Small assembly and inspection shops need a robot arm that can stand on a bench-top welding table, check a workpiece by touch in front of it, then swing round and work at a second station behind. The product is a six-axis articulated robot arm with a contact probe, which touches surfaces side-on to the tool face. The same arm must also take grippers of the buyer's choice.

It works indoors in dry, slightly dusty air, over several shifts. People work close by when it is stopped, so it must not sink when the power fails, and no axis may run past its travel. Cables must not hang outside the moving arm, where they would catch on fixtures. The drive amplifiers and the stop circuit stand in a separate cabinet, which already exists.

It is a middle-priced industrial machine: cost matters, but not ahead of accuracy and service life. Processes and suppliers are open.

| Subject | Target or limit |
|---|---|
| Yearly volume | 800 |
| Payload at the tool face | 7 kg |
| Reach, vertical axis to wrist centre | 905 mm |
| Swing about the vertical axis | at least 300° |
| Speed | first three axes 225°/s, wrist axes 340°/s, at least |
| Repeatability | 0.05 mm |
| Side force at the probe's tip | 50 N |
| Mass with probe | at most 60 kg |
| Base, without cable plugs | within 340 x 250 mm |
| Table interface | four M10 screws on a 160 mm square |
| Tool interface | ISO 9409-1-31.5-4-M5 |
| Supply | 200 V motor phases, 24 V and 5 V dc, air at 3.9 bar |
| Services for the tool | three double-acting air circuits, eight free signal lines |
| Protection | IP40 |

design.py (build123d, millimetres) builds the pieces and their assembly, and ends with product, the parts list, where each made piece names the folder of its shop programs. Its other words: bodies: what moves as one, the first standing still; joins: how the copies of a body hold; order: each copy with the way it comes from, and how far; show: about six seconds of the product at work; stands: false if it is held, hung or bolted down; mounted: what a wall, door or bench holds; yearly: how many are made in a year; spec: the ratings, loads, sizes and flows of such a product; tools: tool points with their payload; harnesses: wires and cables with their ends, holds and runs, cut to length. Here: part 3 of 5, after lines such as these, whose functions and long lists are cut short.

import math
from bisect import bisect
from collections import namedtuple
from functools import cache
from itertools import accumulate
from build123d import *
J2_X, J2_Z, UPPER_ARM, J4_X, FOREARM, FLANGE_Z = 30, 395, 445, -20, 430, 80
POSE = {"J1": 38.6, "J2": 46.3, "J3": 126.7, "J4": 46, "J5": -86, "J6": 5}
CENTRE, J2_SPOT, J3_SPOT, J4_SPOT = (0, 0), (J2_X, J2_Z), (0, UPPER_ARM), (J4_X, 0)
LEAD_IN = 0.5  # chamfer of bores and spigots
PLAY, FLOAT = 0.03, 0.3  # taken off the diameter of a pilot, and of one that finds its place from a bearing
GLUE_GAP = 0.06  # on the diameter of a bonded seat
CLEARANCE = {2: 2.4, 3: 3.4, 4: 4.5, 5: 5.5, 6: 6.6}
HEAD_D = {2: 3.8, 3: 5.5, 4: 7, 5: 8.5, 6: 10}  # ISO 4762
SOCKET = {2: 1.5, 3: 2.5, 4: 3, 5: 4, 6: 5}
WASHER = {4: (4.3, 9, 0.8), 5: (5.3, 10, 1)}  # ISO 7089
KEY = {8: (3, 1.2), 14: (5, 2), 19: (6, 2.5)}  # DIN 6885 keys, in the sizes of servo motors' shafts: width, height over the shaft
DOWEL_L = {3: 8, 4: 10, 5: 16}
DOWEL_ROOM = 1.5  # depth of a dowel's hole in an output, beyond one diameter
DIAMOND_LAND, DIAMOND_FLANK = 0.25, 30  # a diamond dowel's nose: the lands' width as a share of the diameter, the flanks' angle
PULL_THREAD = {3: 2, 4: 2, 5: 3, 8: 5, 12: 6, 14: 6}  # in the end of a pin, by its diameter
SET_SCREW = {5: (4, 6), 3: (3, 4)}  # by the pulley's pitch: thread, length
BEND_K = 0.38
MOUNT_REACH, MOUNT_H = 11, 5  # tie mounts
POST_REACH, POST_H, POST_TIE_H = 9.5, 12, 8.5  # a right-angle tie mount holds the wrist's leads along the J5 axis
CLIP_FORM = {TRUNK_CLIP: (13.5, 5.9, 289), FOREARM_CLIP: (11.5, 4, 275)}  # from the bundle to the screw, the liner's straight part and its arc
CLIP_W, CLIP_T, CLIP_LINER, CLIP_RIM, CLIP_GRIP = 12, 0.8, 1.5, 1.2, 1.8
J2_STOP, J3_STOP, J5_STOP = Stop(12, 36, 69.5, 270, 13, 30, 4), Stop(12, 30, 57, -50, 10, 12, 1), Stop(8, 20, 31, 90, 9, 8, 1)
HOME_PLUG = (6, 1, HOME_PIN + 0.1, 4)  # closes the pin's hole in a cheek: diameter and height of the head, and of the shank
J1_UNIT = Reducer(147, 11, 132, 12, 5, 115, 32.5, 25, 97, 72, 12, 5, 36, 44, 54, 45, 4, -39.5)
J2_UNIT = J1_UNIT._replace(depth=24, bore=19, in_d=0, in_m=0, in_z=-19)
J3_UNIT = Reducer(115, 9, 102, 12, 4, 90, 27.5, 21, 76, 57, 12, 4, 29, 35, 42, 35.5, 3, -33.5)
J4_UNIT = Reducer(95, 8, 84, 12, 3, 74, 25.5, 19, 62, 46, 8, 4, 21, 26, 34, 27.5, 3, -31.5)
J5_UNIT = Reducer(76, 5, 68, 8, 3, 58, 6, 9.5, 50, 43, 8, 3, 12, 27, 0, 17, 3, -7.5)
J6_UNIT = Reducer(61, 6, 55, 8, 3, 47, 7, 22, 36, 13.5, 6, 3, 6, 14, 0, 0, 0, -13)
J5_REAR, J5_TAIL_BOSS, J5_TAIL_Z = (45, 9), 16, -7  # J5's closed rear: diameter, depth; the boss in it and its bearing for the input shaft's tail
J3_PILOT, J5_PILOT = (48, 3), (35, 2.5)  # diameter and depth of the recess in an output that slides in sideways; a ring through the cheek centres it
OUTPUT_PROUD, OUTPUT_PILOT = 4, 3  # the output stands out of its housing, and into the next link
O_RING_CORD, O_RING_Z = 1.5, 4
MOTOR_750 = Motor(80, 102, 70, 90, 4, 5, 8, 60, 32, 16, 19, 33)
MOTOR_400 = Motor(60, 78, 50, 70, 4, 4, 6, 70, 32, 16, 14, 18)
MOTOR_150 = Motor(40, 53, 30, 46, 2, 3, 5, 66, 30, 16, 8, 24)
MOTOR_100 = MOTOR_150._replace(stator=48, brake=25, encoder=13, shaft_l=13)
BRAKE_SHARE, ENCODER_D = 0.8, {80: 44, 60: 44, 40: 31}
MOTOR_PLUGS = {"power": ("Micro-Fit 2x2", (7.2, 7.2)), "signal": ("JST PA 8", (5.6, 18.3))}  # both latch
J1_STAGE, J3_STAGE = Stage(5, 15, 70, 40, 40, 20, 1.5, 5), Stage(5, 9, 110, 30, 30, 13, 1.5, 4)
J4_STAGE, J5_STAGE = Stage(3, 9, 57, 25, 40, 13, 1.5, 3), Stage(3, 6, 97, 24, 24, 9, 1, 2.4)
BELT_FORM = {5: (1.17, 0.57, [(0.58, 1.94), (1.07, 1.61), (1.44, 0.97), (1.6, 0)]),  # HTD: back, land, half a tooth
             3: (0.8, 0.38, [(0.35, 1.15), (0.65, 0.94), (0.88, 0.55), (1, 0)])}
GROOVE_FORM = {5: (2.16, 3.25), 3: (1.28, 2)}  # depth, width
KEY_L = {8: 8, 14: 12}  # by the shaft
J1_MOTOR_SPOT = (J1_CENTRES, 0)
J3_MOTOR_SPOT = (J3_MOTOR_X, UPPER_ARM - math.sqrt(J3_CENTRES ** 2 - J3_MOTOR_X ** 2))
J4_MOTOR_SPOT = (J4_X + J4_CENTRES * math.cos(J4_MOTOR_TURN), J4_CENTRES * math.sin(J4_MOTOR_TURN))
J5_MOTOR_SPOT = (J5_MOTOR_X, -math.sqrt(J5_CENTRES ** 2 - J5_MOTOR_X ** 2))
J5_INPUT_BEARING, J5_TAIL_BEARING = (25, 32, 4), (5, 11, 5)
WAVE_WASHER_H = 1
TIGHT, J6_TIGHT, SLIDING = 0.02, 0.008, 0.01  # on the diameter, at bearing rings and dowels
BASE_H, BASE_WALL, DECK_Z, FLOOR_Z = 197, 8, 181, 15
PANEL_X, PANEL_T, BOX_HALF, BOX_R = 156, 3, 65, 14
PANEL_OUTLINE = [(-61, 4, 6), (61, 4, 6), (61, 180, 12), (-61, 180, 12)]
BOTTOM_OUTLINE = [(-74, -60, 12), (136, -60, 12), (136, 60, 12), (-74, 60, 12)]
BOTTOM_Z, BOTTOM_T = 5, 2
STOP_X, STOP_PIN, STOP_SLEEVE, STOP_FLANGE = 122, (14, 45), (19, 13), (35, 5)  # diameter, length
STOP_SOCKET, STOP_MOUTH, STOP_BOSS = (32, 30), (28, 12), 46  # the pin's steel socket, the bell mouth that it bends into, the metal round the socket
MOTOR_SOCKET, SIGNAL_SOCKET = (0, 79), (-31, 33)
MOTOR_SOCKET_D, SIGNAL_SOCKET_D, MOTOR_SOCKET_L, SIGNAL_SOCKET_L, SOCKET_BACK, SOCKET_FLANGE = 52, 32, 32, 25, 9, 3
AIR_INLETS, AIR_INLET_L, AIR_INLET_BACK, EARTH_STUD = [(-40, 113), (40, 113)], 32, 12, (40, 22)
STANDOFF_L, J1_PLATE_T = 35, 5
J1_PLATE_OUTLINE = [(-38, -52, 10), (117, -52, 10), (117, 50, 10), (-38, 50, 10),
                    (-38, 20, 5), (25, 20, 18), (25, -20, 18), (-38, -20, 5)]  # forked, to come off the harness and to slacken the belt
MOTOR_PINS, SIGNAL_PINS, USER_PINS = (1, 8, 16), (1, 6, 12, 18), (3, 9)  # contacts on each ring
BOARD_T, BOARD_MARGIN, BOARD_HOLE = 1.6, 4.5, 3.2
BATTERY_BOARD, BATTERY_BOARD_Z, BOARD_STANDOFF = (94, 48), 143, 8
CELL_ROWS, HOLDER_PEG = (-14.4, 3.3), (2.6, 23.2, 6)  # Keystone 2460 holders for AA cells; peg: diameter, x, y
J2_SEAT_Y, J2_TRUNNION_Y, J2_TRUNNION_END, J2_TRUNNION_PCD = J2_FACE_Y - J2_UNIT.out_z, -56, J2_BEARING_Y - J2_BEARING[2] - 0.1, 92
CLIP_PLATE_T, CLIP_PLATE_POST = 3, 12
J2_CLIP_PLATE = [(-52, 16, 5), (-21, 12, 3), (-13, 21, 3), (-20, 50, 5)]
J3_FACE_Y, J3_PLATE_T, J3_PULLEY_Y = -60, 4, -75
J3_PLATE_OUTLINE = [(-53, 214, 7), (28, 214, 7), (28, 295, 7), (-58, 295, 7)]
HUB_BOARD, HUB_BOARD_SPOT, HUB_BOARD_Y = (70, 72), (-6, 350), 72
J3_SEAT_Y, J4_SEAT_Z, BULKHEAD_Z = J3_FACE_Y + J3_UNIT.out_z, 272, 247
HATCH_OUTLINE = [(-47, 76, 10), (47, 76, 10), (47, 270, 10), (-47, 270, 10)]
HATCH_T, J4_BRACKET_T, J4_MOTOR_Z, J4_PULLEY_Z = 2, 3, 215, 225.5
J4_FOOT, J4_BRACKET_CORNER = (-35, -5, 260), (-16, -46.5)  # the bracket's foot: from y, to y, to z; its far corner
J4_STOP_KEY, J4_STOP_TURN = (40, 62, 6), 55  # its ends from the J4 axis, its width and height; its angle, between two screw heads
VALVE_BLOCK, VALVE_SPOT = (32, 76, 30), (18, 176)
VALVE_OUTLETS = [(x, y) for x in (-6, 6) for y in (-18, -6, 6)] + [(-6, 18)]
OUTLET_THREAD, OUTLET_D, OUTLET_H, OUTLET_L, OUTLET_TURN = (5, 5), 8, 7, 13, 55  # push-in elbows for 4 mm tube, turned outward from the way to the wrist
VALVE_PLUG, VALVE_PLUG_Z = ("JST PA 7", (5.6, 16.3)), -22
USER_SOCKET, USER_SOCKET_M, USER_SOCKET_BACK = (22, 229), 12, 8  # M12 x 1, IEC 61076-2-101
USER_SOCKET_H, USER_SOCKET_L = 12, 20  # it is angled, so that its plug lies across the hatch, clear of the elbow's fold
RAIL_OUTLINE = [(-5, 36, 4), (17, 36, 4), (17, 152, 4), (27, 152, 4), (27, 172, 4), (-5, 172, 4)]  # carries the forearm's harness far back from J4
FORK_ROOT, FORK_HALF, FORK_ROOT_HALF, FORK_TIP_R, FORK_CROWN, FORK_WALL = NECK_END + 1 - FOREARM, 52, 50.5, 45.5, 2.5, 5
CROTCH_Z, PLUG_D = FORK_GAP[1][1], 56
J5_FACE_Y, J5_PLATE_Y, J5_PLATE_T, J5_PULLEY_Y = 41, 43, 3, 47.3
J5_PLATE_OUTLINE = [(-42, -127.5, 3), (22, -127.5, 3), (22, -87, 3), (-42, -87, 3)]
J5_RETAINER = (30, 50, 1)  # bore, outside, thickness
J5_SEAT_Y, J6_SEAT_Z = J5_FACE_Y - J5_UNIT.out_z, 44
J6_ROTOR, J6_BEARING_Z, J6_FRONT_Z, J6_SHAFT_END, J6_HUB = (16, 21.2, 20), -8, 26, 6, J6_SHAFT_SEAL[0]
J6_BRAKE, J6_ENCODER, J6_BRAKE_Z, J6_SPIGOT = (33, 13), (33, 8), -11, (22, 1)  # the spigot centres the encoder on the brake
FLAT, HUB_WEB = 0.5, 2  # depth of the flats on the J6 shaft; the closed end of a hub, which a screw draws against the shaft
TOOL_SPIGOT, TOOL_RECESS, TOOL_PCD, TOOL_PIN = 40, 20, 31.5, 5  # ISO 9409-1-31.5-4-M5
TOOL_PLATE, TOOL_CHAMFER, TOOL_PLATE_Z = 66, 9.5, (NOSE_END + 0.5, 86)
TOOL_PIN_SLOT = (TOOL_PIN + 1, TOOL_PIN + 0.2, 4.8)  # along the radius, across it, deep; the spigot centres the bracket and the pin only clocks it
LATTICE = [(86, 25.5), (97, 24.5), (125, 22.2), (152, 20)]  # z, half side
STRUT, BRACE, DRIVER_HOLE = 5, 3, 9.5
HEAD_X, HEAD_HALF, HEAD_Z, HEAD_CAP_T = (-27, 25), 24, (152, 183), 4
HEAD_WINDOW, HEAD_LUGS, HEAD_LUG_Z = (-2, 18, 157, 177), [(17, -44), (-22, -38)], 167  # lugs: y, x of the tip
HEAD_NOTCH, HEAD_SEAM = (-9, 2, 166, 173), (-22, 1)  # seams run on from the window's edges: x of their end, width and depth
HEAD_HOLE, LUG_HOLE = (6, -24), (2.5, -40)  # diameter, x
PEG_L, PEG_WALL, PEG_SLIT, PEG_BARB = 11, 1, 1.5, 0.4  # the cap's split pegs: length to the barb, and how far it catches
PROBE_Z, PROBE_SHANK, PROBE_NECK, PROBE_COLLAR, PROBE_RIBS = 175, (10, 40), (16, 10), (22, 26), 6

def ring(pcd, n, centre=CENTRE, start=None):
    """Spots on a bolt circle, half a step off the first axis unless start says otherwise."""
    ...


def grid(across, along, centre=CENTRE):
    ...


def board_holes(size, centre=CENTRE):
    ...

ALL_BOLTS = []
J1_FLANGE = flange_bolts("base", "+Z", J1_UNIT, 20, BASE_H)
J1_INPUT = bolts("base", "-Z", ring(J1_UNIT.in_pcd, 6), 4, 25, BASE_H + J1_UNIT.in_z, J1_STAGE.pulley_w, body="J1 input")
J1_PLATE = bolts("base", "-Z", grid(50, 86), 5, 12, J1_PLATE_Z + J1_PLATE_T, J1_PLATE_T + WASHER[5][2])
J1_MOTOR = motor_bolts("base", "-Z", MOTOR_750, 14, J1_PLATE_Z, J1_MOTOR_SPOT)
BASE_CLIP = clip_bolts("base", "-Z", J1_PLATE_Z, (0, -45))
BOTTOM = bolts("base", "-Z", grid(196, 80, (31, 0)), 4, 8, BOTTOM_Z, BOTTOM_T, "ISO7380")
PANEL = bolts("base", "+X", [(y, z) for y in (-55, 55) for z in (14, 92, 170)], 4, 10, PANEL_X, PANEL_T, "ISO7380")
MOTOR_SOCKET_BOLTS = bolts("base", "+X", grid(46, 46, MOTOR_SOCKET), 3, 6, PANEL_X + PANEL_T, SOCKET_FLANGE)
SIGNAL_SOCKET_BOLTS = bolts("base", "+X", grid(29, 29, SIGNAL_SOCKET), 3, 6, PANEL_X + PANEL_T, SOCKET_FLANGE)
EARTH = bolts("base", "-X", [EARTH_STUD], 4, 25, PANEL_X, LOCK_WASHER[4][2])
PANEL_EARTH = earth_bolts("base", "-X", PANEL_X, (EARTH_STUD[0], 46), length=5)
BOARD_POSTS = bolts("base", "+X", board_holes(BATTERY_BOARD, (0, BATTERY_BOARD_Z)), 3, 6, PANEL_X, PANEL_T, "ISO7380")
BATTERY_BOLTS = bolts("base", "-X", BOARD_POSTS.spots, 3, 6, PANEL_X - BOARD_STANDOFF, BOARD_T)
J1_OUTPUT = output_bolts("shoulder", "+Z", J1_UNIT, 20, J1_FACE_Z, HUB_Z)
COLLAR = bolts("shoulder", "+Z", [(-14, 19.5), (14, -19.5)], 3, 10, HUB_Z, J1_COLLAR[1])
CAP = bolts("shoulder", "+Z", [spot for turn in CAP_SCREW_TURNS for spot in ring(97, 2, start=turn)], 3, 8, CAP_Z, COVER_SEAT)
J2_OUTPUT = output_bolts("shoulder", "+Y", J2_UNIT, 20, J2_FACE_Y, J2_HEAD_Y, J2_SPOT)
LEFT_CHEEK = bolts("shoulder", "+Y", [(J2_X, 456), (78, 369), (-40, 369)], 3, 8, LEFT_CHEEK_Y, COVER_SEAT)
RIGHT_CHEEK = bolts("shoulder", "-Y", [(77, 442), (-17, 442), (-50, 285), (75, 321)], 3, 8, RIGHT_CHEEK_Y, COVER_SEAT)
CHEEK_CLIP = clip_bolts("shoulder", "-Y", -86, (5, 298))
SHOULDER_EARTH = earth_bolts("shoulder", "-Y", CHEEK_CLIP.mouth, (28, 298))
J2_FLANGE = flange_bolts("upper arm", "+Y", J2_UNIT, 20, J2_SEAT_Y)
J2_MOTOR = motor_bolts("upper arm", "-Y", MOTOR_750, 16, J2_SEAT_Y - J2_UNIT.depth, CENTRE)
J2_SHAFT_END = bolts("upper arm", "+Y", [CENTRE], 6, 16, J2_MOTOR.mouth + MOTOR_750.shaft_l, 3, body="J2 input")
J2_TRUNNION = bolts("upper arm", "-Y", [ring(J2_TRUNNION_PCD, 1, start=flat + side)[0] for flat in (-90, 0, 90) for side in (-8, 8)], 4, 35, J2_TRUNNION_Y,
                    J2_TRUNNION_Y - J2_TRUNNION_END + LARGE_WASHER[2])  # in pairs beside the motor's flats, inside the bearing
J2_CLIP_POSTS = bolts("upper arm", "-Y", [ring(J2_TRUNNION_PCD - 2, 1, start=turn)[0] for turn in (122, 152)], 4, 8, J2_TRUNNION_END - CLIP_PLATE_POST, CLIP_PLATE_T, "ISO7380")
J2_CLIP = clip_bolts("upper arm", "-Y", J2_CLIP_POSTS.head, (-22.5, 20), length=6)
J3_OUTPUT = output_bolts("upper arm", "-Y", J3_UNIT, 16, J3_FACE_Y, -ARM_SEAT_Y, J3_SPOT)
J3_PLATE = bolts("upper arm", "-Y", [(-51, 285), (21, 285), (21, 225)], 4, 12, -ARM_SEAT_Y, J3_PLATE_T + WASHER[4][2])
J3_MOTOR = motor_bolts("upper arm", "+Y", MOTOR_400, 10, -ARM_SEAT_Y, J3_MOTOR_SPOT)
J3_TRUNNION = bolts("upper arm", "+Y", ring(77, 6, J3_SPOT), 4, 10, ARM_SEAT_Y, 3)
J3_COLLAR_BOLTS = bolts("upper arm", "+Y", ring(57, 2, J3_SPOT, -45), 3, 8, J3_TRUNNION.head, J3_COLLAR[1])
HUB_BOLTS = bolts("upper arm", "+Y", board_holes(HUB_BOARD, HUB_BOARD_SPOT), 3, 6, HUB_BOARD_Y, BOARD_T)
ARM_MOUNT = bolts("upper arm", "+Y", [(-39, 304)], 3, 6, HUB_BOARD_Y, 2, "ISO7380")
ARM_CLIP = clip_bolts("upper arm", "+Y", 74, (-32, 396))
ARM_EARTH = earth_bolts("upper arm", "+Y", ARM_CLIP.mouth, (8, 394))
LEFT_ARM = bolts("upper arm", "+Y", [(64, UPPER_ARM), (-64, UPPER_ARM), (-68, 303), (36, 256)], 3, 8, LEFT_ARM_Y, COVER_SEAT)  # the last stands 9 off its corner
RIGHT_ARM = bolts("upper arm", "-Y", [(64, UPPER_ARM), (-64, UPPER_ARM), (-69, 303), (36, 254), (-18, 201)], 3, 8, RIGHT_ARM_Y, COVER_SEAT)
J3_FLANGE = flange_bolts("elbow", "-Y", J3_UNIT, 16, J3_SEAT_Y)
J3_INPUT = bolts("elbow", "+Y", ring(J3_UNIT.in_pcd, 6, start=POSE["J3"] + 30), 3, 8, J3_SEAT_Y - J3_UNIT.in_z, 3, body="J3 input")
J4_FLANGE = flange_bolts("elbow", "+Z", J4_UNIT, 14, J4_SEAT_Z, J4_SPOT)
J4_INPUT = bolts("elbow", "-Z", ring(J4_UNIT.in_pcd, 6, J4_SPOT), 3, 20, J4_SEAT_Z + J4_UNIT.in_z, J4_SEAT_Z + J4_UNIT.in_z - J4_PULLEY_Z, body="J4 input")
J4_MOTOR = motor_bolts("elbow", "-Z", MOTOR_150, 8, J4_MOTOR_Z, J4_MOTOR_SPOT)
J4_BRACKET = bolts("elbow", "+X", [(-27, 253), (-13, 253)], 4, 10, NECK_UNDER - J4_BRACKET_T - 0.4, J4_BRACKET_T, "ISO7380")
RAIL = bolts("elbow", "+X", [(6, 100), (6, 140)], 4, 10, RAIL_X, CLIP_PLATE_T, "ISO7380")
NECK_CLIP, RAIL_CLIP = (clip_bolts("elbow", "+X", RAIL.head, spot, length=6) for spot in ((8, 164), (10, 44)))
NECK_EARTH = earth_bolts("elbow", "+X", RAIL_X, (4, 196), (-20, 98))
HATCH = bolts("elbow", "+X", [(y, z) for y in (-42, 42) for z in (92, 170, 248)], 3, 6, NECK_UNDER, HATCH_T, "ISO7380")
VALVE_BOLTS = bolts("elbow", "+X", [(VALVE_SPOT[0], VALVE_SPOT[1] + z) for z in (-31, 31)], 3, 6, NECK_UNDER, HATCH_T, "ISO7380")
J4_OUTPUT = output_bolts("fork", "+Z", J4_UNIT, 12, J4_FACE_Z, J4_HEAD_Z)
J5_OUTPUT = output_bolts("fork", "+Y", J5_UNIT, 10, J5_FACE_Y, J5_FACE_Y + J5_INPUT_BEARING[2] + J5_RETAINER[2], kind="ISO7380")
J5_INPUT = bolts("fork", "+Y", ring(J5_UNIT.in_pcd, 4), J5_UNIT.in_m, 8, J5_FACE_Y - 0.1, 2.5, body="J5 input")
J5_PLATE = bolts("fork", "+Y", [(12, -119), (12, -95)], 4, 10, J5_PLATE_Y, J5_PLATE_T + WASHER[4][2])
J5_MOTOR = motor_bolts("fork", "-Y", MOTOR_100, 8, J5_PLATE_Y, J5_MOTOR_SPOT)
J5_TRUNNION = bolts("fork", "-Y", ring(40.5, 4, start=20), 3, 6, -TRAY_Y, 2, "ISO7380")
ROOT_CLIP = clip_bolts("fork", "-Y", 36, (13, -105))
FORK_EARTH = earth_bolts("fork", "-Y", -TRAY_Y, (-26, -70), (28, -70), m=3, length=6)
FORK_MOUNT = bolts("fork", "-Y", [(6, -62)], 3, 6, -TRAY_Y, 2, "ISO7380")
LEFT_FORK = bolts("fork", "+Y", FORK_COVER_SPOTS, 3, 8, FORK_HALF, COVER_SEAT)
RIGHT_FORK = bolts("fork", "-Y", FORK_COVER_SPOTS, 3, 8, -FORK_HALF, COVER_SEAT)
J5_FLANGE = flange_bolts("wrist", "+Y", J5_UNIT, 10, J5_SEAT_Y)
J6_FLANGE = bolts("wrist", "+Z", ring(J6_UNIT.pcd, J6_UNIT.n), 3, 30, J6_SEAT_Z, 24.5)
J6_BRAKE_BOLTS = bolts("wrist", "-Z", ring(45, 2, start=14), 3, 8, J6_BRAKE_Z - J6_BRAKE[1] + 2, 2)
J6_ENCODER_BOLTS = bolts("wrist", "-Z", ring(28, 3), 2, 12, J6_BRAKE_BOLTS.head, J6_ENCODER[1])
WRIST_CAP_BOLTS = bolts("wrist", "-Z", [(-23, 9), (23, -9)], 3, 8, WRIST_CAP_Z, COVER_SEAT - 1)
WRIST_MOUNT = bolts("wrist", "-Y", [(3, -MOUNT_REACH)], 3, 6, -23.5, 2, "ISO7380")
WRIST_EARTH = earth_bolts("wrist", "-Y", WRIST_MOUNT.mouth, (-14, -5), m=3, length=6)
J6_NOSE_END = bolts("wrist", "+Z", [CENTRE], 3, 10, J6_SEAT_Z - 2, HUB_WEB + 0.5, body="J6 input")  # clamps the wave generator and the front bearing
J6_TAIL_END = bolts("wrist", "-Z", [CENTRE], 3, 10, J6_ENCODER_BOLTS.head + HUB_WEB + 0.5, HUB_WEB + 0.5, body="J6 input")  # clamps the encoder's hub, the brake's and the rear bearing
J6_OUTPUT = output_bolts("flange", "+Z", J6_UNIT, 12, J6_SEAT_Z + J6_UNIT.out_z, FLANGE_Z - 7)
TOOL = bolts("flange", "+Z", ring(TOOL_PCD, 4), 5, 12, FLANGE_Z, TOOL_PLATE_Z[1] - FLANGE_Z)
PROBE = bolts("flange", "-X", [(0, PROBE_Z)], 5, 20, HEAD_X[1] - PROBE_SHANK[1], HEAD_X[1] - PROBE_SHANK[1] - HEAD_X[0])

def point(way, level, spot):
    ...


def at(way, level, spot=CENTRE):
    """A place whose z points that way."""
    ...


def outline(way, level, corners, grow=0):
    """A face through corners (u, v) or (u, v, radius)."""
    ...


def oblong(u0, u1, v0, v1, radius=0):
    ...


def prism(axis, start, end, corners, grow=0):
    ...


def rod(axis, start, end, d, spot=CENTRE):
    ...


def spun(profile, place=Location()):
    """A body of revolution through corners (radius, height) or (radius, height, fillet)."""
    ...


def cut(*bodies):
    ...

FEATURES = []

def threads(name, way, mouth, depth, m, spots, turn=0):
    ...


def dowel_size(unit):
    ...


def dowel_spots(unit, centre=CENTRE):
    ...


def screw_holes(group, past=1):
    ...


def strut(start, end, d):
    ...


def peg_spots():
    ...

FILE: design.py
def make_tool_bracket():
    flat, half = TOOL_PLATE / 2, HEAD_HALF
    frames = [[Vector(*spot, z) for spot in grid(2 * side, 2 * side)] for z, side in LATTICE]
    with BuildPart() as bracket:
        add(prism("Z", *TOOL_PLATE_Z, oblong(-flat, flat, -flat, flat)))
        chamfer(bracket.edges().filter_by(Axis.Z), TOOL_CHAMFER)
        add(prism("Z", *HEAD_Z, oblong(*HEAD_X, -half, half, 8)))
        add([Solid.make_loft([outline("+Z", p.Z, grid(STRUT, STRUT, (p.X, p.Y))).outer_wire() for p in ends]) for ends in zip(frames[0], frames[-1])])
        for z, side in LATTICE[1:-1]:
            with BuildSketch(Plane.XY.offset(z)):
                Rectangle(2 * side + STRUT - 1, 2 * side + STRUT - 1)
                Rectangle(2 * side - STRUT + 1, 2 * side - STRUT + 1, mode=Mode.SUBTRACT)
            extrude(amount=BRACE / 2 + 0.3, both=True)
        for low, high in zip(frames[1:], frames[2:]):
            for k in range(4):
                middle = (high[k] + high[k - 1]) / 2
                add([strut(low[k], middle, BRACE), strut(low[k - 1], middle, BRACE - 0.3), strut((low[k] + low[k - 1]) / 2, middle, BRACE - 0.6)])
        for y, top in HEAD_LUGS:
            add(prism("Y", y, y + 5, [(HEAD_X[0] + 6, HEAD_LUG_Z - 9), (top, HEAD_LUG_Z - 5, 4), (top, HEAD_LUG_Z + 5, 4), (HEAD_X[0] + 6, HEAD_LUG_Z + 9)]))
        cut(rod("Y", 0, half, LUG_HOLE[0], (LUG_HOLE[1], HEAD_LUG_Z)))
        (window_x, _, near, far), (seam_x, seam) = HEAD_WINDOW, HEAD_SEAM
        for side in (1, -1):
            cut(prism("Y", side * (half - 14), side * 30, oblong(*HEAD_WINDOW, 2)), prism("Y", side * (half - 6), side * 30, oblong(*HEAD_NOTCH, 1)))
            cut(rod("Y", side * (half - 8), side * 30, HEAD_HOLE[0], (HEAD_HOLE[1], HEAD_LUG_Z)))
            cut(*[prism("Y", side * (half - seam), side * 30, oblong(seam_x, window_x + 3, z, z + seam)) for z in (near, far - seam)])
        cut(rod("Z", TOOL_PLATE_Z[0], FLANGE_Z, TOOL_SPIGOT + 0.2), *screw_holes(TOOL))
        with BuildSketch(Plane.XY.offset(FLANGE_Z)):
            with Locations((TOOL_PCD / 2, 0)):
                SlotOverall(*TOOL_PIN_SLOT[:2])
        extrude(amount=TOOL_PIN_SLOT[2], mode=Mode.SUBTRACT)
        cut(*[rod("Z", HEAD_Z[0] - 1, HEAD_Z[1], DRIVER_HOLE, spot) for spot in TOOL.spots])
        cut(rod("X", PROBE.mouth, HEAD_X[1], PROBE_SHANK[0], PROBE.spots[0]), *screw_holes(PROBE))
        groove = [(0, -PEG_L), (DRIVER_HOLE / 2, -PEG_L), (DRIVER_HOLE / 2 + 0.7, -PEG_L - 0.7), (DRIVER_HOLE / 2, -PEG_L - 3), (0, -PEG_L - 3)]
        cut(*[spun(groove, at("+Z", HEAD_Z[1], spot)) for spot in peg_spots()])
    return bracket.part


def make_head_cap():
    """Snaps into two of the driver holes, and pulls off with about 20 N for a driver to reach the flange's screws."""
    hole, r = DRIVER_HOLE / 2, DRIVER_HOLE / 2 - 0.1
    peg = [(r - PEG_WALL, 0), (r, 0), (r, 0.1 - PEG_L), (hole + PEG_BARB, -PEG_L - PEG_BARB), (r - 0.1, -PEG_L - 2), (r - PEG_WALL, -PEG_L - 2)]
    with BuildPart() as cap:
        add(prism("Z", HEAD_Z[1], HEAD_Z[1] + HEAD_CAP_T, oblong(*HEAD_X, -HEAD_HALF, HEAD_HALF, 8)))
        chamfer(cap.edges().group_by(Axis.Z)[-1], 1.5)
        add([spun(peg, at("+Z", HEAD_Z[1], spot)) for spot in peg_spots()])
        with BuildSketch(Plane.XY.offset(HEAD_Z[1])):
            with Locations(*peg_spots()):
                Rectangle(DRIVER_HOLE + 2, PEG_SLIT)
                Rectangle(PEG_SLIT, DRIVER_HOLE + 2)
        extrude(amount=-PEG_L - 2, mode=Mode.SUBTRACT)
    return cap.part


# ---- Sheet metal, flat on z = 0
def flat_blank(corners, holes=(), slots=(), windows=()):
    """holes: (diameter, spots); slots: (width, travel, angle, spots); windows: outlines."""
    with BuildSketch() as blank:
        add(outline("+Z", 0, corners))
        for d, spots in holes:
            with Locations(*spots):
                Circle(d / 2, mode=Mode.SUBTRACT)
        for width, travel, angle, spots in slots:
            with Locations(*spots):
                SlotCenterToCenter(travel, width, rotation=angle, mode=Mode.SUBTRACT)
        for window in windows:
            add(outline("+Z", 0, window), mode=Mode.SUBTRACT)
    return blank.sketch.face()


def sheet(blank, t, bend_at=None):
    """A cut blank; from x = bend_at it is bent up square, with an inside radius of one thickness."""
    allowance = math.pi / 2 * (1 + BEND_K) * t
    FEATURES.append(dict(kind="sheet", blank=blank, t=t, bend=bend_at and bend_at + allowance / 2))
    if not bend_at:
        extrude(blank, t, (0, 0, 1))
        return
    foot = Solid.extrude(blank.split(Plane.YZ.offset(bend_at), Keep.BOTTOM), (0, 0, t))
    leg = Solid.extrude(blank.split(Plane.YZ.offset(bend_at + allowance), Keep.TOP), (0, 0, t))
    hinge = Axis((bend_at, 0, 2 * t), (0, -1, 0))
    add([foot, Solid.revolve(foot.faces().sort_by(Axis.X)[-1], 90, hinge), leg.translate((-allowance, 0, 0)).rotate(hinge, 90)])


def motor_plate(corners, t, motor, spot, motor_group, group, stage, angle, bend_at=None):
    """Slots along the belt let the motor be shifted to tension it."""
    sheet(flat_blank(corners, [(motor.pilot + 0.3, [spot])], [(CLEARANCE[group.m], stage.take_up, angle, group.spots)]), t, bend_at)
    threads("motor", "+Z", t, t + 2, motor.m, motor_group.spots)


def make_j1_motor_plate():
    with BuildPart() as plate:
        motor_plate(J1_PLATE_OUTLINE, J1_PLATE_T, MOTOR_750, J1_MOTOR_SPOT, J1_MOTOR, J1_PLATE, J1_STAGE, 0)
        threads("clip", "+Z", J1_PLATE_T, J1_PLATE_T + 2, BASE_CLIP.m, BASE_CLIP.spots)
    return plate.part


def make_j3_motor_plate():
    with BuildPart() as plate:
        motor_plate(J3_PLATE_OUTLINE, J3_PLATE_T, MOTOR_400, J3_MOTOR_SPOT, J3_MOTOR, J3_PLATE, J3_STAGE, 90)
    return plate.part


def make_j4_motor_bracket():
    t, bend_at = J4_BRACKET_T, J4_BRACKET.mouth - J4_BRACKET_T
    unrolled = bend_at + math.pi / 2 * (1 + BEND_K) * t - 2 * t - J4_MOTOR_Z  # from z in the neck to x on the blank
    (near, far, end), (back, side) = J4_FOOT, J4_BRACKET_CORNER
    corners = [(back, side, 3), (bend_at - 1.5, side, 3), (bend_at - 1.5, near, 1), (end + unrolled, near, 4), (end + unrolled, far, 4), (back, far, 14)]
    slots = J4_BRACKET._replace(spots=[(z + unrolled, y) for y, z in J4_BRACKET.spots])
    with BuildPart() as bracket:
        motor_plate(corners, t, MOTOR_150, J4_MOTOR_SPOT, J4_MOTOR, slots, J4_STAGE, 90, bend_at=bend_at)
    return bracket.part


def make_j5_motor_plate():
    with BuildPart() as plate:
        motor_plate(J5_PLATE_OUTLINE, J5_PLATE_T, MOTOR_100, J5_MOTOR_SPOT, J5_MOTOR, J5_PLATE, J5_STAGE, 90)
    return plate.part


def clip_plate(corners, group, *clip_groups):
    with BuildPart() as plate:
        sheet(flat_blank(corners, [(CLEARANCE[group.m], group.spots)]), CLIP_PLATE_T)
        threads("clips", "+Z", CLIP_PLATE_T, CLIP_PLATE_T + 2, 5, [clip.spots[0] for clip in clip_groups])
    return plate.part


def make_j2_clip_plate():
    return clip_plate(J2_CLIP_PLATE, J2_CLIP_POSTS, J2_CLIP)


def make_cable_rail():
    return clip_plate(RAIL_OUTLINE, RAIL, NECK_CLIP, RAIL_CLIP)


def make_j5_bearing_retainer():
    bore, outside, t = J5_RETAINER
    with BuildPart() as retainer:
        with BuildSketch(mode=Mode.PRIVATE) as blank:
            Circle(outside / 2)
            Circle(bore / 2, mode=Mode.SUBTRACT)
            with Locations(*J5_OUTPUT.spots):
                Circle(CLEARANCE[J5_OUTPUT.m] / 2, mode=Mode.SUBTRACT)
        sheet(blank.sketch.face(), t)
    return retainer.part


def make_connector_panel():
    holes = [(CLEARANCE[4], PANEL.spots), (CLEARANCE[3], BOARD_POSTS.spots), (8.4, AIR_INLETS), (MOTOR_SOCKET_D - 5.5, [MOTOR_SOCKET]), (SIGNAL_SOCKET_D - 5.5, [SIGNAL_SOCKET])]
    with BuildPart() as panel:
        sheet(flat_blank(PANEL_OUTLINE, holes), PANEL_T)
        threads("sockets", "+Z", PANEL_T, PANEL_T + 2, 3, MOTOR_SOCKET_BOLTS.spots + SIGNAL_SOCKET_BOLTS.spots)
        threads("earth screws", "+Z", PANEL_T, PANEL_T + 2, EARTH.m, EARTH.spots + PANEL_EARTH.spots)
    return panel.part


def make_bottom_plate():
    with BuildPart() as plate:
        sheet(flat_blank(BOTTOM_OUTLINE, [(CLEARANCE[4], BOTTOM.spots)]), BOTTOM_T)
    return plate.part


def make_neck_hatch():
    y, z = VALVE_SPOT
    holes = [(CLEARANCE[3], HATCH.spots + VALVE_BOLTS.spots), (8.5, J4_BRACKET.spots), (USER_SOCKET_M + 0.3, [USER_SOCKET])]
    with BuildPart() as hatch:
        sheet(flat_blank(HATCH_OUTLINE, holes, windows=[oblong(y - 13, y + 13, z - 25, z + 25, 5)]), HATCH_T)
    return hatch.part


# ---- Circuit boards
def bare_board(size, pegs=()):
    with BuildPart() as board:
        with BuildSketch():
            Rectangle(*size)
            with Locations(*board_holes(size)):
                Circle(BOARD_HOLE / 2, mode=Mode.SUBTRACT)
            for peg in pegs:
                with Locations(peg):
                    Circle(HOLDER_PEG[0] / 2, mode=Mode.SUBTRACT)
        extrude(amount=BOARD_T)
    return board.part


def make_battery_board():
    return bare_board(BATTERY_BOARD, [(side * HOLDER_PEG[1], y - side * HOLDER_PEG[2]) for y in CELL_ROWS for side in (1, -1)])


def make_hub_board():
    return bare_board(HUB_BOARD)


# ---- Bought units
def holes_for(group, mouth, depth, centre=CENTRE):
    return [rod("Z", mouth, mouth + depth, group.m, (u - centre[0], v - centre[1])) for u, v in group.spots]


def key_bar(d, start, end, play=0):
    width, proud = KEY[d]
    return prism("Z", start, end, oblong(0, d / 2 + proud + 5 * play, -width / 2 - play, width / 2 + play))


def flatted_bore(start, end):
    return rod("Z", start, end, J6_SHAFT_END) - prism("Z", start, end, oblong(J6_SHAFT_END / 2 - FLAT + 0.02, 9, -9, 9))


def rear_threads(unit):
    return {J1_UNIT: J1_PLATE, J2_UNIT: J2_MOTOR}.get(unit)


def output_thread_depth(unit):
    return 2 * unit.out_m


def make_reducer_housing(unit):
    r, top = (unit.body - PLAY) / 2, unit.out_z - OUTPUT_PROUD
    with BuildPart() as housing:
        add(spun([(unit.shaft / 2 + 0.4, -unit.depth), (r - 0.8, -unit.depth), (r, 0.8 - unit.depth), (r, -O_RING_Z - 1.1), (r - 1.2, -O_RING_Z - 1.1), (r - 1.2, 1.1 - O_RING_Z),
                  (r, 1.1 - O_RING_Z), (r, 0), (unit.od / 2, 0), (unit.od / 2, unit.flange), (r, unit.flange), (r, top), (unit.out_d / 2 + 0.4, top), (unit.out_d / 2 + 0.4, 2),
                  (unit.shaft / 2 + 0.4, 2)]))
        cut(*[rod("Z", 0, unit.flange, unit.m + 0.5, spot) for spot in ring(unit.pcd, unit.n)])
        if rear_threads(unit):
            cut(*holes_for(rear_threads(unit), -unit.depth, 10))
        if unit == J2_UNIT:
            cut(rod("Z", -unit.depth, 3.5 - unit.depth, MOTOR_750.pilot))
        if unit == J5_UNIT:
            floor = J5_TAIL_Z - WAVE_WASHER_H
            add(rod("Z", -J5_REAR[1], -unit.depth, J5_REAR[0]))
            cut(rod("Z", floor, 0, unit.shaft + 0.8))
            add(rod("Z", floor, J5_TAIL_Z + J5_TAIL_BEARING[2], J5_TAIL_BOSS))
            cut(rod("Z", floor, 0, J5_TAIL_BEARING[1] + SLIDING))
    return housing.part

def input_top(unit):
    return {J2_UNIT: J2_SHAFT_END.head - J2_SEAT_Y, J5_UNIT: J5_INPUT.mouth - J5_SEAT_Y, J6_UNIT: J6_NOSE_END.head + J6_NOSE_END.m - J6_SEAT_Z}.get(unit, unit.out_z - 0.8)


def make_reducer_output(unit):
    with BuildPart() as output:
        add(rod("Z", 2.3, unit.out_z, unit.out_d - PLAY))
        chamfer(output.edges().filter_by(GeomType.CIRCLE), LEAD_IN)
        cut(rod("Z", 0, input_top(unit) + 1, unit.shaft + 0.8))
        cut(*[rod("Z", unit.out_z, unit.out_z - output_thread_depth(unit), unit.out_m, spot) for spot in ring(unit.out_pcd, unit.out_n)])
        if unit == J2_UNIT:
            Hole(HEAD_D[J2_SHAFT_END.m] / 2 + 2)
        if unit == J6_UNIT:
            Hole(HEAD_D[J6_NOSE_END.m] / 2 + 0.5)
        if unit in (J3_UNIT, J5_UNIT):
            d, depth = J3_PILOT if unit == J3_UNIT else J5_PILOT
            cut(rod("Z", unit.out_z - depth, unit.out_z, d))
        cut(*[rod("Z", unit.out_z, unit.out_z - dowel_size(unit) - DOWEL_ROOM, dowel_size(unit), spot) for spot in dowel_spots(unit)])
    return output.part


def make_wave_generator(unit):
    top = input_top(unit)
    with BuildPart() as shaft:
        add(rod("Z", -unit.depth if unit == J6_UNIT else unit.in_z, top, unit.shaft))
        if unit.in_d:
            add(rod("Z", unit.in_z, -unit.depth - 0.4, unit.in_d))
            cut(rod("Z", unit.in_z, top, unit.bore), *[rod("Z", unit.in_z, -unit.depth - 0.4, unit.in_m, spot) for spot in ring(unit.in_pcd, 6)])
        elif unit == J2_UNIT:
            web = J2_SHAFT_END.mouth - J2_SEAT_Y
            cut(rod("Z", unit.in_z, web, unit.bore), key_bar(unit.bore, unit.in_z, web, 0.02), rod("Z", web, top, CLEARANCE[J2_SHAFT_END.m]))
        elif unit == J5_UNIT:
            cut(rod("Z", unit.in_z, top, unit.bore), *holes_for(J5_INPUT, top, -J5_INPUT.length))
            cut(rod("Z", unit.in_z, J5_TAIL_Z + J5_TAIL_BEARING[2] + 0.5, J5_TAIL_BOSS + 1))
        else:
            web = J6_NOSE_END.head - J6_SEAT_Z
            add(spun([(0, unit.in_z), (J6_HUB / 2 - 0.3, unit.in_z), (J6_HUB / 2, unit.in_z + 1), (J6_HUB / 2, top), (0, top)]))  # ground, with a lead-in for the seal's lip
            cut(rod("Z", unit.in_z, unit.in_z + 1.5, unit.bore), flatted_bore(unit.in_z, web - HUB_WEB))
            cut(rod("Z", unit.in_z, top, CLEARANCE[J6_NOSE_END.m]), rod("Z", web, top, HEAD_D[J6_NOSE_END.m] + 1))
    return shaft.part


def motor_length(motor):
    return motor.stator + motor.brake + motor.encoder


def make_motor_stator(motor):
    with BuildPart() as stator:
        with BuildSketch():
            Rectangle(motor.frame, motor.frame)
            Circle(motor.corner / 2, mode=Mode.INTERSECT)
        extrude(amount=-motor.stator)
        add(rod("Z", 0, 2.5, motor.pilot - PLAY))
        relief = HEAD_D[motor.m] / 2 + 0.7
        cut(*[prism("Z", -motor.flange, -motor.stator, oblong(motor.pcd / 2 - relief, motor.frame, -20, 20)).rotate(Axis.Z, turn) for turn in (45, 135, 225, 315)])
        cut(*[rod("Z", 0, -motor.flange, CLEARANCE[motor.m], spot) for spot in ring(motor.pcd, 4)])
        cut(rod("Z", -motor.flange - 4, -motor.stator, motor.frame / 2 + 1), rod("Z", 3, -motor.stator, motor.shaft + 0.2))
    return stator.part


def make_motor_rotor(motor):
    brake = -motor.stator - motor.brake
    with BuildPart() as rotor:
        add([rod("Z", motor.shaft_l, brake - 2, motor.shaft), rod("Z", -motor.flange - 5, 2 - motor.stator, motor.frame / 2)])
        add([rod("Z", -motor.stator - 1, -motor.stator - 5, 0.6 * motor.frame), rod("Z", brake - 1, brake - 3, 22)])  # brake and code discs
        add(key_bar(motor.shaft, max(4.5, 0.3 * motor.shaft_l), motor.shaft_l - 1))
        if motor == MOTOR_750:
            cut(*holes_for(J2_SHAFT_END, motor.shaft_l, -J2_SHAFT_END.length))
    return rotor.part


def make_motor_brake(motor):
    with BuildPart() as brake:
        add(rod("Z", -motor.stator, -motor.stator - motor.brake, BRAKE_SHARE * motor.frame))
        chamfer(brake.edges().sort_by(Axis.Z)[0], 0.5)
        cut(rod("Z", -motor.stator, -motor.stator - 5.5, 0.6 * motor.frame + 2), rod("Z", 0, -motor_length(motor), motor.shaft + 0.2))
    return brake.part


def motor_sockets(motor):
    """Mouth and way out of the power socket and the signal socket."""
    end = -motor_length(motor)
    if motor == MOTOR_750:
        return [((side * (ENCODER_D[motor.frame] / 2 + 2), 0, end + 6), (side, 0, 0)) for side in (-1, 1)]
    if motor == MOTOR_100:
        return [((ENCODER_D[motor.frame] / 2 + 2, y, end + 5), (1, 0, 0)) for y in (12, -2.5)]
    return [((x, 0, end), (0, 0, -1)) for x in {60: (14.5, 5.5), 40: (-5.5, 5.5)}[motor.frame]]


def make_motor_encoder(motor):
    start, end, d = -motor.stator - motor.brake, -motor_length(motor), ENCODER_D[motor.frame]
    with BuildPart() as encoder:
        add(rod("Z", start, end, d))
        fillet(encoder.edges().sort_by(Axis.Z)[0], 2)
        if motor == MOTOR_750:
            add(prism("X", -d / 2 - 2, d / 2 + 2, oblong(-10, 10, end + 1, end + 11, 1)))
        if motor == MOTOR_100:
            add(prism("X", 0, d / 2 + 2, oblong(-13, 17, end + 0.4, end + 10, 1)))
        cut(rod("Z", start, start - 4, 24))
        for (mouth, way), (_, (width, length)) in zip(motor_sockets(motor), MOTOR_PLUGS.values()):
            cut(Solid.extrude(Plane(mouth, (0, 1, 0), way) * Face.make_rect(length, width), Vector(way) * -6.2))
    return encoder.part


def belt_layout(stage, centres):
    """Pitch radii, the lean of the straight runs, and their length."""
    r1, r2 = (n * stage.pitch / (2 * math.pi) for n in (stage.n1, stage.n2))
    lean = math.asin((r1 - r2) / centres)
    return r1, r2, lean, centres * math.cos(lean)


def make_belt(stage, centres):
    """Round the motor's pulley at the origin and the reducer's at x = centres."""
    (r1, r2, a, run), (back, land, tooth) = belt_layout(stage, centres), BELT_FORM[stage.pitch]
    wrap = r2 * (math.pi - 2 * a)

    def along(s, h):
        if s < run:
            return (r1 + h) * math.sin(a) + s * math.cos(a), (r1 + h) * math.cos(a) - s * math.sin(a)
        if s < run + wrap:
            return ring(2 * (r2 + h), 1, (centres, 0), math.degrees(math.pi / 2 - a - (s - run) / r2))[0]
        s -= run + wrap
        if s < run:
            return centres + (r2 + h) * math.sin(a) - s * math.cos(a), -(r2 + h) * math.cos(a) - s * math.sin(a)
        return ring(2 * (r1 + h), 1, CENTRE, math.degrees(a - math.pi / 2 - (s - run) / r1))[0]

    flank = [(u, -land - depth) for u, depth in tooth]
    teeth = [along((k + 0.5) * stage.pitch + u, h) for k in range(stage.teeth) for u, h in [(-u, h) for u, h in flank[::-1]] + flank]
    p1, p2, p3, p4 = (along(s, back) for s in (0, run, run + wrap, 2 * run + wrap))
    with BuildPart() as belt:
        with BuildLine() as smooth:
            Line(p1, p2)
            ThreePointArc(p2, (centres + r2 + back, 0), p3)
            Line(p3, p4)
            ThreePointArc(p4, (-r1 - back, 0), p1)
        extrude(Face(smooth.wire(), [Wire.make_polygon(teeth)]).translate((0, 0, (stage.pulley_w - stage.width) / 2)), stage.width, (0, 0, 1))
    return belt.part


def belt_turn(way, motor_spot, unit_spot):
    """The belt's direction, seen from that way."""
    run = (at(way, 0, motor_spot).inverse() * Pos(point(way, 0, unit_spot))).position
    return math.degrees(math.atan2(run.Y, run.X))


def pulley_body(stage, teeth, first_groove, flanged):
    depth, width = GROOVE_FORM[stage.pitch]
    r = teeth * stage.pitch / (2 * math.pi) - BELT_FORM[stage.pitch][1]
    groove = [(-width / 2, r), (-0.45 * width, r - 0.6 * depth), (-0.2 * width, r - depth)]
    groove += [(-u, radius) for u, radius in groove[::-1]]
    rim = [ring(2 * radius, 1, start=first_groove + 360 * k / teeth + math.degrees(u / r))[0] for k in range(teeth) for u, radius in groove]
    add(prism("Z", 0, stage.pulley_w, rim))
    if flanged:
        add([rod("Z", z, z + stage.rim, 2 * r + 0.9 * stage.pitch) for z in (0, stage.pulley_w - stage.rim)])


def make_keyed_pulley(stage, centres, turn, bore, flanged=True):
    r1, _, lean, run = belt_layout(stage, centres)
    with BuildPart() as pulley:
        pulley_body(stage, stage.n1, turn + 90 + math.degrees((stage.pitch / 2 + (0 if flanged else run)) / r1 - lean), flanged)
        cut(rod("Z", 0, stage.pulley_w, bore), key_bar(bore, 0, stage.pulley_w, 0.02), rod("Y", 0, r1 + 5, SET_SCREW[stage.pitch][0], (0, stage.pulley_w / 2)))
    return pulley.part


def make_bolted_pulley(stage, centres, turn, unit, group):
    _, r2, lean, run = belt_layout(stage, centres)
    face = group.mouth - group.head
    with BuildPart() as pulley:
        pulley_body(stage, stage.n2, turn + 90 + math.degrees((run - stage.pitch / 2) / r2 - lean), False)
        add(rod("Z", stage.pulley_w, face + 1.5, unit.in_d + 5))
        cut(rod("Z", face, face + 2, unit.in_d + PLAY), rod("Z", 0, face, unit.bore), *[rod("Z", 0, face, CLEARANCE[unit.in_m], spot) for spot in ring(unit.in_pcd, 6)])
    return pulley.part


def make_ring(bore, outside, height, edge=0):
    with BuildPart() as hoop:
        Cylinder(outside / 2, height, align=(Align.CENTER, Align.CENTER, Align.MIN))
        Hole(bore / 2)
        if edge:
            chamfer(hoop.edges().filter_by(GeomType.CIRCLE), edge)
    return hoop.part


def raceway(radius, width):
    return [(radius, 0.75 * width), (radius - 0.08 * width, width / 2), (radius, 0.25 * width)]


def make_inner_ring(bore, outside, width):
    r, race = bore / 2, bore / 2 + (outside - bore) / 6
    with BuildPart() as inner:
        add(spun([(race, 0), (r, 0, 0.3), (r, width, 0.3), (race, width), *raceway(race, width)]))
    return inner.part


def make_outer_ring(bore, outside, width):
    # The balls and their seals are one body with this ring
    inner, r = bore / 2 + (outside - bore) / 6 + 0.05, outside / 2
    race = r - (outside - bore) / 6
    with BuildPart() as outer:
        add(spun([(inner, 0.6), (race, 0.6), (race, 0), (r, 0, 0.3), (r, width, 0.3), (race, width), (race, width - 0.6), (inner, width - 0.6), *raceway(inner, width)]))
    return outer.part


def make_wave_washer(wave):
    """The waves lie under z = 0; they are drawn half a thickness higher than the gap that they are squeezed into."""
    rise, steps = WAVE_WASHER_H - wave.t / 2, 8 * wave.waves
    strip = outline("+Y", 0, oblong(wave.bore / 2, wave.outside / 2, -wave.t, 0)).outer_wire()
    sections = [strip.translate((0, 0, -rise * math.sin(math.pi * k / 8) ** 2)).rotate(Axis.Z, 356 * k / steps) for k in range(steps + 1)]
    with BuildPart() as washer:
        add(Solid.make_loft(sections, ruled=True))
    return washer.part


def make_lip_seal(bore, outside, width):
    r, rim = bore / 2, outside / 2
    mid = (r + rim) / 2
    with BuildPart() as seal:
        add(spun([(r + 0.6, 0), (rim, 0), (rim, width), (mid + 0.6, width), (mid + 0.6, width / 3), (mid - 0.4, width / 3), (mid - 0.4, 0.9 * width), (r + 0.5, 0.9 * width), (r, 0.7 * width)]))
    return seal.part


def o_ring_bore(unit):
    return unit.body - 2.5


def make_o_ring(unit):
    with BuildPart() as seal:
        Torus((o_ring_bore(unit) + O_RING_CORD) / 2, O_RING_CORD / 2)
    return seal.part


def make_stop_pad(stop):
    """Round at the origin, and curved with its groove about the joint's axis up to its flat nose."""
    half, height, axis = (stop.d + stop.play) / 2 - 0.05, stop.depth - 0.5, Axis((-stop.radius, 0, 0), (0, 0, 1))
    with BuildPart() as pad:
        Cylinder(half + 0.25, height)
        with BuildSketch(Plane.XZ):
            Rectangle(2 * half, height)
        revolve(axis=axis, revolution_arc=math.degrees(stop.pad / stop.radius))
        if stop != J5_STOP:
            chamfer(pad.edges().filter_by(Plane.XY), LEAD_IN)
    return pad.part


def make_stop_sleeve():
    """Its foot fills the socket's bell mouth, under z = 0."""
    bore, (d, height) = (STOP_PIN[0] + GLUE_GAP) / 2, STOP_SLEEVE
    with BuildPart() as sleeve:
        add(spun([(bore, -STOP_MOUTH[1]), (STOP_MOUTH[0] / 2, 0), (d / 2, 0), (d / 2, height, 1.5), (bore, height)]))
        split(bisect_by=Plane.XY.offset(2 - STOP_MOUTH[1]))
    return sleeve.part


def make_blanking_plug():
    r = PLUG_D / 2
    with BuildPart() as plug:
        add(spun([(0, 1.2), (r + 1.5, 1.2), (r + 2.5, 0), (r, 0), (r, -FORK_WALL), (r + 0.5, -FORK_WALL), (r - 0.1, -FORK_WALL - 1), (r - 1, -FORK_WALL - 1), (r - 1, -0.3), (0, -0.3)]))
        cut(*[prism("Z", -0.5, -FORK_WALL - 2, oblong(-PLUG_D, PLUG_D, -1, 1)).rotate(Axis.Z, turn) for turn in range(0, 180, 30)])
    return plug.part


def make_pin_hole_plug():
    d, height, shank, length = HOME_PLUG
    with BuildPart() as plug:
        add(spun([(0, height), (d / 2, height), (d / 2, 0), (shank / 2, 0), (shank / 2, 1 - length), (shank / 2 - LEAD_IN, -length), (0, -length)]))
    return plug.part


def j6_case(d, length):
    add(rod("Z", 0, length, d))
    cut(rod("Z", 0, length + J6_SPIGOT[1], J6_HUB + 0.4), rod("Z", 2.7, 5.3, 22))


def make_j6_brake():
    ears = J6_BRAKE_BOLTS.mouth - J6_BRAKE_BOLTS.head
    with BuildPart() as brake:
        with BuildSketch():
            SlotCenterPoint(CENTRE, J6_BRAKE_BOLTS.spots[0], 7)
            with Locations(*J6_BRAKE_BOLTS.spots):
                Circle(CLEARANCE[3] / 2, mode=Mode.SUBTRACT)
        extrude(amount=ears)
        j6_case(*J6_BRAKE)
        cut(*holes_for(J6_ENCODER_BOLTS, 0, 6), rod("Z", 0, J6_SPIGOT[1] + 0.2, J6_SPIGOT[0]))
    return brake.part


def make_j6_encoder():
    with BuildPart() as encoder:
        add(rod("Z", 0, J6_ENCODER[1] + J6_SPIGOT[1], J6_SPIGOT[0] - SLIDING))
        j6_case(*J6_ENCODER)
        cut(*[rod("Z", 0, J6_ENCODER[1], CLEARANCE[2], spot) for spot in J6_ENCODER_BOLTS.spots])
    return encoder.part


def make_j6_brake_disc():
    length = J6_BEARING_Z - J6_BRAKE_BOLTS.head
    with BuildPart() as disc:
        add([rod("Z", 0, length, J6_HUB), rod("Z", 3, 5, 21)])
        cut(flatted_bore(0, length), rod("Z", length - 1.5, length, J6_SHAFT_END))
    return disc.part


def make_j6_encoder_disc():
    with BuildPart() as disc:
        add([rod("Z", 0, J6_ENCODER[1], J6_HUB), rod("Z", 3, 5, 21)])
        cut(flatted_bore(HUB_WEB, J6_ENCODER[1]), rod("Z", 0, HUB_WEB, CLEARANCE[J6_TAIL_END.m]))
    return disc.part


def socket_pins(d, counts):
    """Contacts on rings, from the middle outward."""
    return [spot for k, n in enumerate(counts) for spot in ring(0.62 * d * (k + (counts[0] > 1)) / (len(counts) - (counts[0] == 1)), n)]


def make_socket(d, length, counts, group, centre):
    side = 2 * (group.spots[2][0] - centre[0]) + 8
    with BuildPart() as socket:
        with BuildSketch():
            RectangleRounded(side, side, 4)
        extrude(amount=SOCKET_FLANGE)
        add([rod("Z", -PANEL_T - SOCKET_BACK, length, d - 6), make_ring(d - 7, d, length - 8, 1).translate((0, 0, 8))])
        cut(rod("Z", length - 8, length, d - 8), *[rod("Z", 12, length, 1.8, spot) for spot in socket_pins(d, counts)], *holes_for(group._replace(m=CLEARANCE[3]), 0, SOCKET_FLANGE, centre))
    return socket.part


def hexagon(across, start, end):
    return prism("Z", start, end, ring(across / math.cos(math.pi / 6), 6))


def make_user_socket():
    mouth = at("-X", -USER_SOCKET_L, (0, USER_SOCKET_H))
    with BuildPart() as socket:
        add([hexagon(16, 0, 3), rod("Z", -HATCH_T - USER_SOCKET_BACK, USER_SOCKET_H, USER_SOCKET_M)])
        add([prism("Y", -8, 8, oblong(-8, 8, USER_SOCKET_H - 8, USER_SOCKET_H + 8, 2)), mouth * rod("Z", -USER_SOCKET_L, 0, 15)])
        cut(mouth * Pos(0, 0, -9) * make_ring(8.3, USER_SOCKET_M, 9), *[mouth * rod("Z", -6, 0, 0.7, spot) for spot in socket_pins(USER_SOCKET_M - 2, USER_PINS)])
    return socket.part


def make_air_inlet():
    with BuildPart() as fitting:
        add([hexagon(11, 0, 8), rod("Z", -PANEL_T - AIR_INLET_BACK, AIR_INLET_L, 8), rod("Z", 0, AIR_INLET_L - 12, 10), rod("Z", AIR_INLET_L - 9, AIR_INLET_L, 10)])
        Hole(1.25)
    return fitting.part


def outlet_place(spot):
    return VALVE_AT * Pos(*spot) * Rot(0, 0, -math.copysign(OUTLET_TURN, spot[0]))


def make_outlet_elbow():
    """Screws into z = 0, and leads its tube off along the hatch."""
    top = OUTLET_H + OUTLET_D / 2 + 1.5
    with BuildPart() as elbow:
        add([rod("Z", 0, top, OUTLET_D + 1), rod("Z", -OUTLET_THREAD[1], 0, OUTLET_THREAD[0]), rod("Y", 0, OUTLET_L, OUTLET_D, (0, OUTLET_H))])
        cut(rod("Z", -OUTLET_THREAD[1], OUTLET_H, 2.5), rod("Y", -2.5, OUTLET_L, 4, (0, OUTLET_H)), hexagon(4, top - 2, top))
    return elbow.part


def make_valve_manifold():
    """Hangs under z = 0, where six valve outlets and the direct outlet are tapped."""
    width, length, height = VALVE_BLOCK
    with BuildPart() as manifold:
        add(prism("Z", 0, -13, oblong(-width / 2, width / 2, -length / 2, length / 2, 2)))
        add([prism("Z", -13, -height, oblong(x - 4.8, x + 4.8, -length / 2, length / 2 - 4, 1)) for x in (-10.5, 0, 10.5)])
        add(prism("Z", -13, 2 - height, oblong(-14, 14, -length / 2, 8 - length / 2)))
        cut(*[rod("Z", -8, 0, OUTLET_THREAD[0], spot) for spot in VALVE_OUTLETS])
        cut(*holes_for(VALVE_BOLTS, 0, -6, VALVE_SPOT))
        cut(prism("Y", -length / 2, 5 - length / 2, grid(*VALVE_PLUG[1][::-1], (0, VALVE_PLUG_Z))))
    return manifold.part


def make_tie_mount():
    with BuildPart() as mount:
        add([prism("Z", 0, 2, oblong(-MOUNT_REACH - 4, 4, -4, 4, 2)), prism("Z", 2, MOUNT_H, oblong(-MOUNT_REACH - 2, 2 - MOUNT_REACH, -4, 4))])
        cut(rod("Z", 0, 2, CLEARANCE[3]), prism("X", -20, -5, oblong(-2.5, 2.5, 2, 3.6)))
    return mount.part


def make_tie_post():
    """The tie lies in the upright's two notches, round the leads that run up its outer face."""
    with BuildPart() as post:
        add([prism("Z", 0, 2, oblong(-POST_REACH, 4, -4, 4)), prism("Z", 2, POST_H, oblong(-POST_REACH, 2 - POST_REACH, -4, 4))])
        cut(rod("Z", 0, 2, CLEARANCE[3]), *[prism("X", -20, -5, oblong(y - 1, y + 1, POST_TIE_H - 2, POST_TIE_H + 2)) for y in (-4, 4)])
    return post.part


def clip_height(d):
    """Of the bundle's axis, which runs along y; the screw stands at +x."""
    return d / 2 + CLIP_LINER + CLIP_T


def make_clip_band(d):
    reach, height, upper = CLIP_FORM[d][0], clip_height(d), CLIP_GRIP - CLIP_T / 2
    loop, bend, tip = height - CLIP_T / 2, CLIP_LINER + CLIP_T / 2, reach + CLIP_W / 2
    fall = math.degrees(math.asin((height - upper - bend) / (loop + bend)))
    knee = (loop + bend) * math.cos(math.radians(fall))
    with BuildPart() as band:
        with BuildLine(Plane.XZ) as path:
            Line((tip, CLIP_T / 2), (0, CLIP_T / 2))
            CenterArc((0, height), loop, -90, -270 - fall)
            CenterArc((knee, upper + bend), bend, 180 - fall, 90 + fall)
            Line((knee, upper), (tip, upper))
        with BuildSketch(Plane((tip, 0, CLIP_T / 2), (0, 1, 0), (-1, 0, 0))):
            Rectangle(CLIP_W, CLIP_T)
        sweep(path=path.line)
        cut(rod("Z", 0, CLIP_GRIP, WASHER[5][0], (reach, 0)))
        fillet(band.edges().filter_by(Axis.Z).group_by(Axis.X)[-1], 0.4 * CLIP_W)
    return band.part


def make_clip_liner(d):
    _, straight, arc = CLIP_FORM[d]
    with BuildPart() as liner:
        with BuildSketch(Plane.YZ) as channel:
            with Locations((0, CLIP_LINER / 2)):
                Rectangle(CLIP_W + 2 * CLIP_RIM, 2 * CLIP_T + CLIP_LINER)
            with Locations((0, CLIP_T / 2)):
                Rectangle(CLIP_W + 0.1, CLIP_T + 0.1, mode=Mode.SUBTRACT)
            with Locations((0, -0.5)):
                Rectangle(CLIP_W - 4, 1.2, mode=Mode.SUBTRACT)
        extrude(amount=straight)
        revolve(channel.sketch, Axis((0, 0, clip_height(d)), (0, 1, 0)), arc)
        split(bisect_by=Plane.XY)
    return liner.part


def make_standoff(m, across, length, stud=0):
    with BuildPart() as post:
        add(hexagon(across, 0, length))
        cut(rod("Z", 0, 2 * m if stud else length, m))
        if stud:
            add(rod("Z", length, length + stud, m))
    return post.part


def make_dowel(d, length):
    with BuildPart() as pin:
        Cylinder(d / 2, length, align=(Align.CENTER, Align.CENTER, Align.MIN))
        chamfer(pin.edges().filter_by(GeomType.CIRCLE), 0.1 * d)
    return pin.part


def make_pull_pin(d, length):
    """Its upper end is tapped for a puller."""
    with BuildPart() as pin:
        add(make_dowel(d, length))
        cut(rod("Z", length - 2 * PULL_THREAD[d], length, PULL_THREAD[d]))
    return pin.part


def diamond_thread_depth(d):
    """The pull thread ends short of the nose."""
    return min(2 * PULL_THREAD[d], DOWEL_L[d] - d - DOWEL_ROOM - 1)


def make_diamond_dowel(d):
    """Its nose bears on two lands that look along y, and is relieved along x. Its round upper end is tapped for a puller."""
    length, nose, r, half, slope = DOWEL_L[d], d + DOWEL_ROOM, (d - PLAY) / 2, DIAMOND_LAND * d / 2, math.tan(math.radians(DIAMOND_FLANK))
    ridge = half + slope * math.sqrt(r ** 2 - half ** 2)
    with BuildPart() as pin:
        with BuildSketch():
            Polygon((ridge, 0), (0, ridge / slope), (-ridge, 0), (0, -ridge / slope), align=None)
            Circle(r, mode=Mode.INTERSECT)
        extrude(amount=nose)
        add(rod("Z", nose, length, d))
        add(make_dowel(d, length), mode=Mode.INTERSECT)
        cut(rod("Z", length - diamond_thread_depth(d), length, PULL_THREAD[d]))
    return pin.part


def make_key(d):
    with BuildPart() as key:
        with BuildSketch():
            SlotOverall(KEY_L[d], KEY[d][0])
        extrude(amount=-KEY[d][0])
    return key.part


def make_stop_key():
    near, far, width = J4_STOP_KEY
    with BuildPart() as key:
        with BuildSketch():
            SlotOverall(far - near, width)
        extrude(amount=width)
    return key.part


@cache
def make_screw(kind, m, length):
    with BuildPart() as screw:
        edge = 0.12 * m
        shank = [(0, -length), (m / 2 - edge, -length), (m / 2, edge - length), (m / 2, 0)]
        if kind == "ISO4762":
            add(spun(shank + [(HEAD_D[m] / 2, 0), (HEAD_D[m] / 2, 0.9 * m), (HEAD_D[m] / 2 - 0.1 * m, m), (0, m)]))
            cut(hexagon(SOCKET[m], 0.45 * m, m))
        elif kind == "ISO7380":
            add(spun(shank + [(0.95 * m, 0), (0.95 * m, 0.08 * m), (0.7 * m, 0.4 * m, 0.9 * m), (0.42 * m, 0.55 * m), (0, 0.55 * m)]))
            cut(hexagon(SOCKET[m] - 0.5, 0.2 * m, m))
        else:
            add(spun(shank + [(0, 0)]))
            cut(hexagon(m / 2, -0.45 * m, 0))
    return screw.part


def link_frames():
    shoulder = Rot(0, 0, 180 + POSE["J1"])
    upper_arm = shoulder * Pos(J2_X, 0, J2_Z) * Rot(0, POSE["J2"], 0)
    elbow = upper_arm * Pos(0, 0, UPPER_ARM) * Rot(0, POSE["J3"], 0)
    fork = elbow * Pos(J4_X, 0, FOREARM) * Rot(0, 0, POSE["J4"])
    wrist = fork * Rot(0, POSE["J5"], 0)
    return {"base": Location(), "shoulder": shoulder, "upper arm": upper_arm, "elbow": elbow, "fork": fork, "wrist": wrist, "flange": wrist * Rot(0, 0, POSE["J6"])}


FRAME = link_frames()


def on(link, way, level, spot=CENTRE):
    return FRAME[link] * at(way, level, spot)


def where(place, *local):
    """A point of a link or a placed piece, in the product's frame."""
    return [round(v, 4) for v in ((FRAME[place] if isinstance(place, str) else place) * Pos(*local)).position]


def toward(place, *local):
    return [round(b - a, 6) / 100 for a, b in zip(where(place, 0, 0, 0), where(place, *(Vector(*local) * 100)))]


def mouths(*groups):
    return [on(group.link, group.way, group.mouth, spot) for group in groups for spot in group.spots]


def size_of(group):
    return f"{group.kind} M{group.m}x{group.length}"

def screws(size):
    return [on(g.link, g.way, g.head, spot) * make_screw(g.kind, g.m, g.length) for g in ALL_BOLTS if size_of(g) == size for spot in g.spots]


def washers(*groups, size=None):
    return [on(g.link, g.way, g.head, spot) * Pos(0, 0, -sizes[2]) * make_ring(*sizes) for g in groups for sizes in [size or WASHER[g.m]] for spot in g.spots]


UNITS = {"J1": J1_UNIT, "J2": J2_UNIT, "J3": J3_UNIT, "J4": J4_UNIT, "J5": J5_UNIT, "J6": J6_UNIT}
UNIT_AT = {"J1": on("base", "+Z", BASE_H), "J2": on("upper arm", "+Y", J2_SEAT_Y), "J3": on("elbow", "-Y", J3_SEAT_Y),
           "J4": on("elbow", "+Z", J4_SEAT_Z, J4_SPOT), "J5": on("wrist", "+Y", J5_SEAT_Y), "J6": on("wrist", "+Z", J6_SEAT_Z)}
OUTPUT_AT = {"J1": on("shoulder", "+Z", BASE_H), "J2": on("shoulder", "+Y", J2_SEAT_Y, J2_SPOT), "J3": on("upper arm", "-Y", J3_SEAT_Y, J3_SPOT),
             "J4": on("fork", "+Z", J4_SEAT_Z - FOREARM), "J5": on("fork", "+Y", J5_SEAT_Y), "J6": on("flange", "+Z", J6_SEAT_Z)}
MOTORS = {"J1": MOTOR_750, "J2": MOTOR_750, "J3": MOTOR_400, "J4": MOTOR_150, "J5": MOTOR_100}
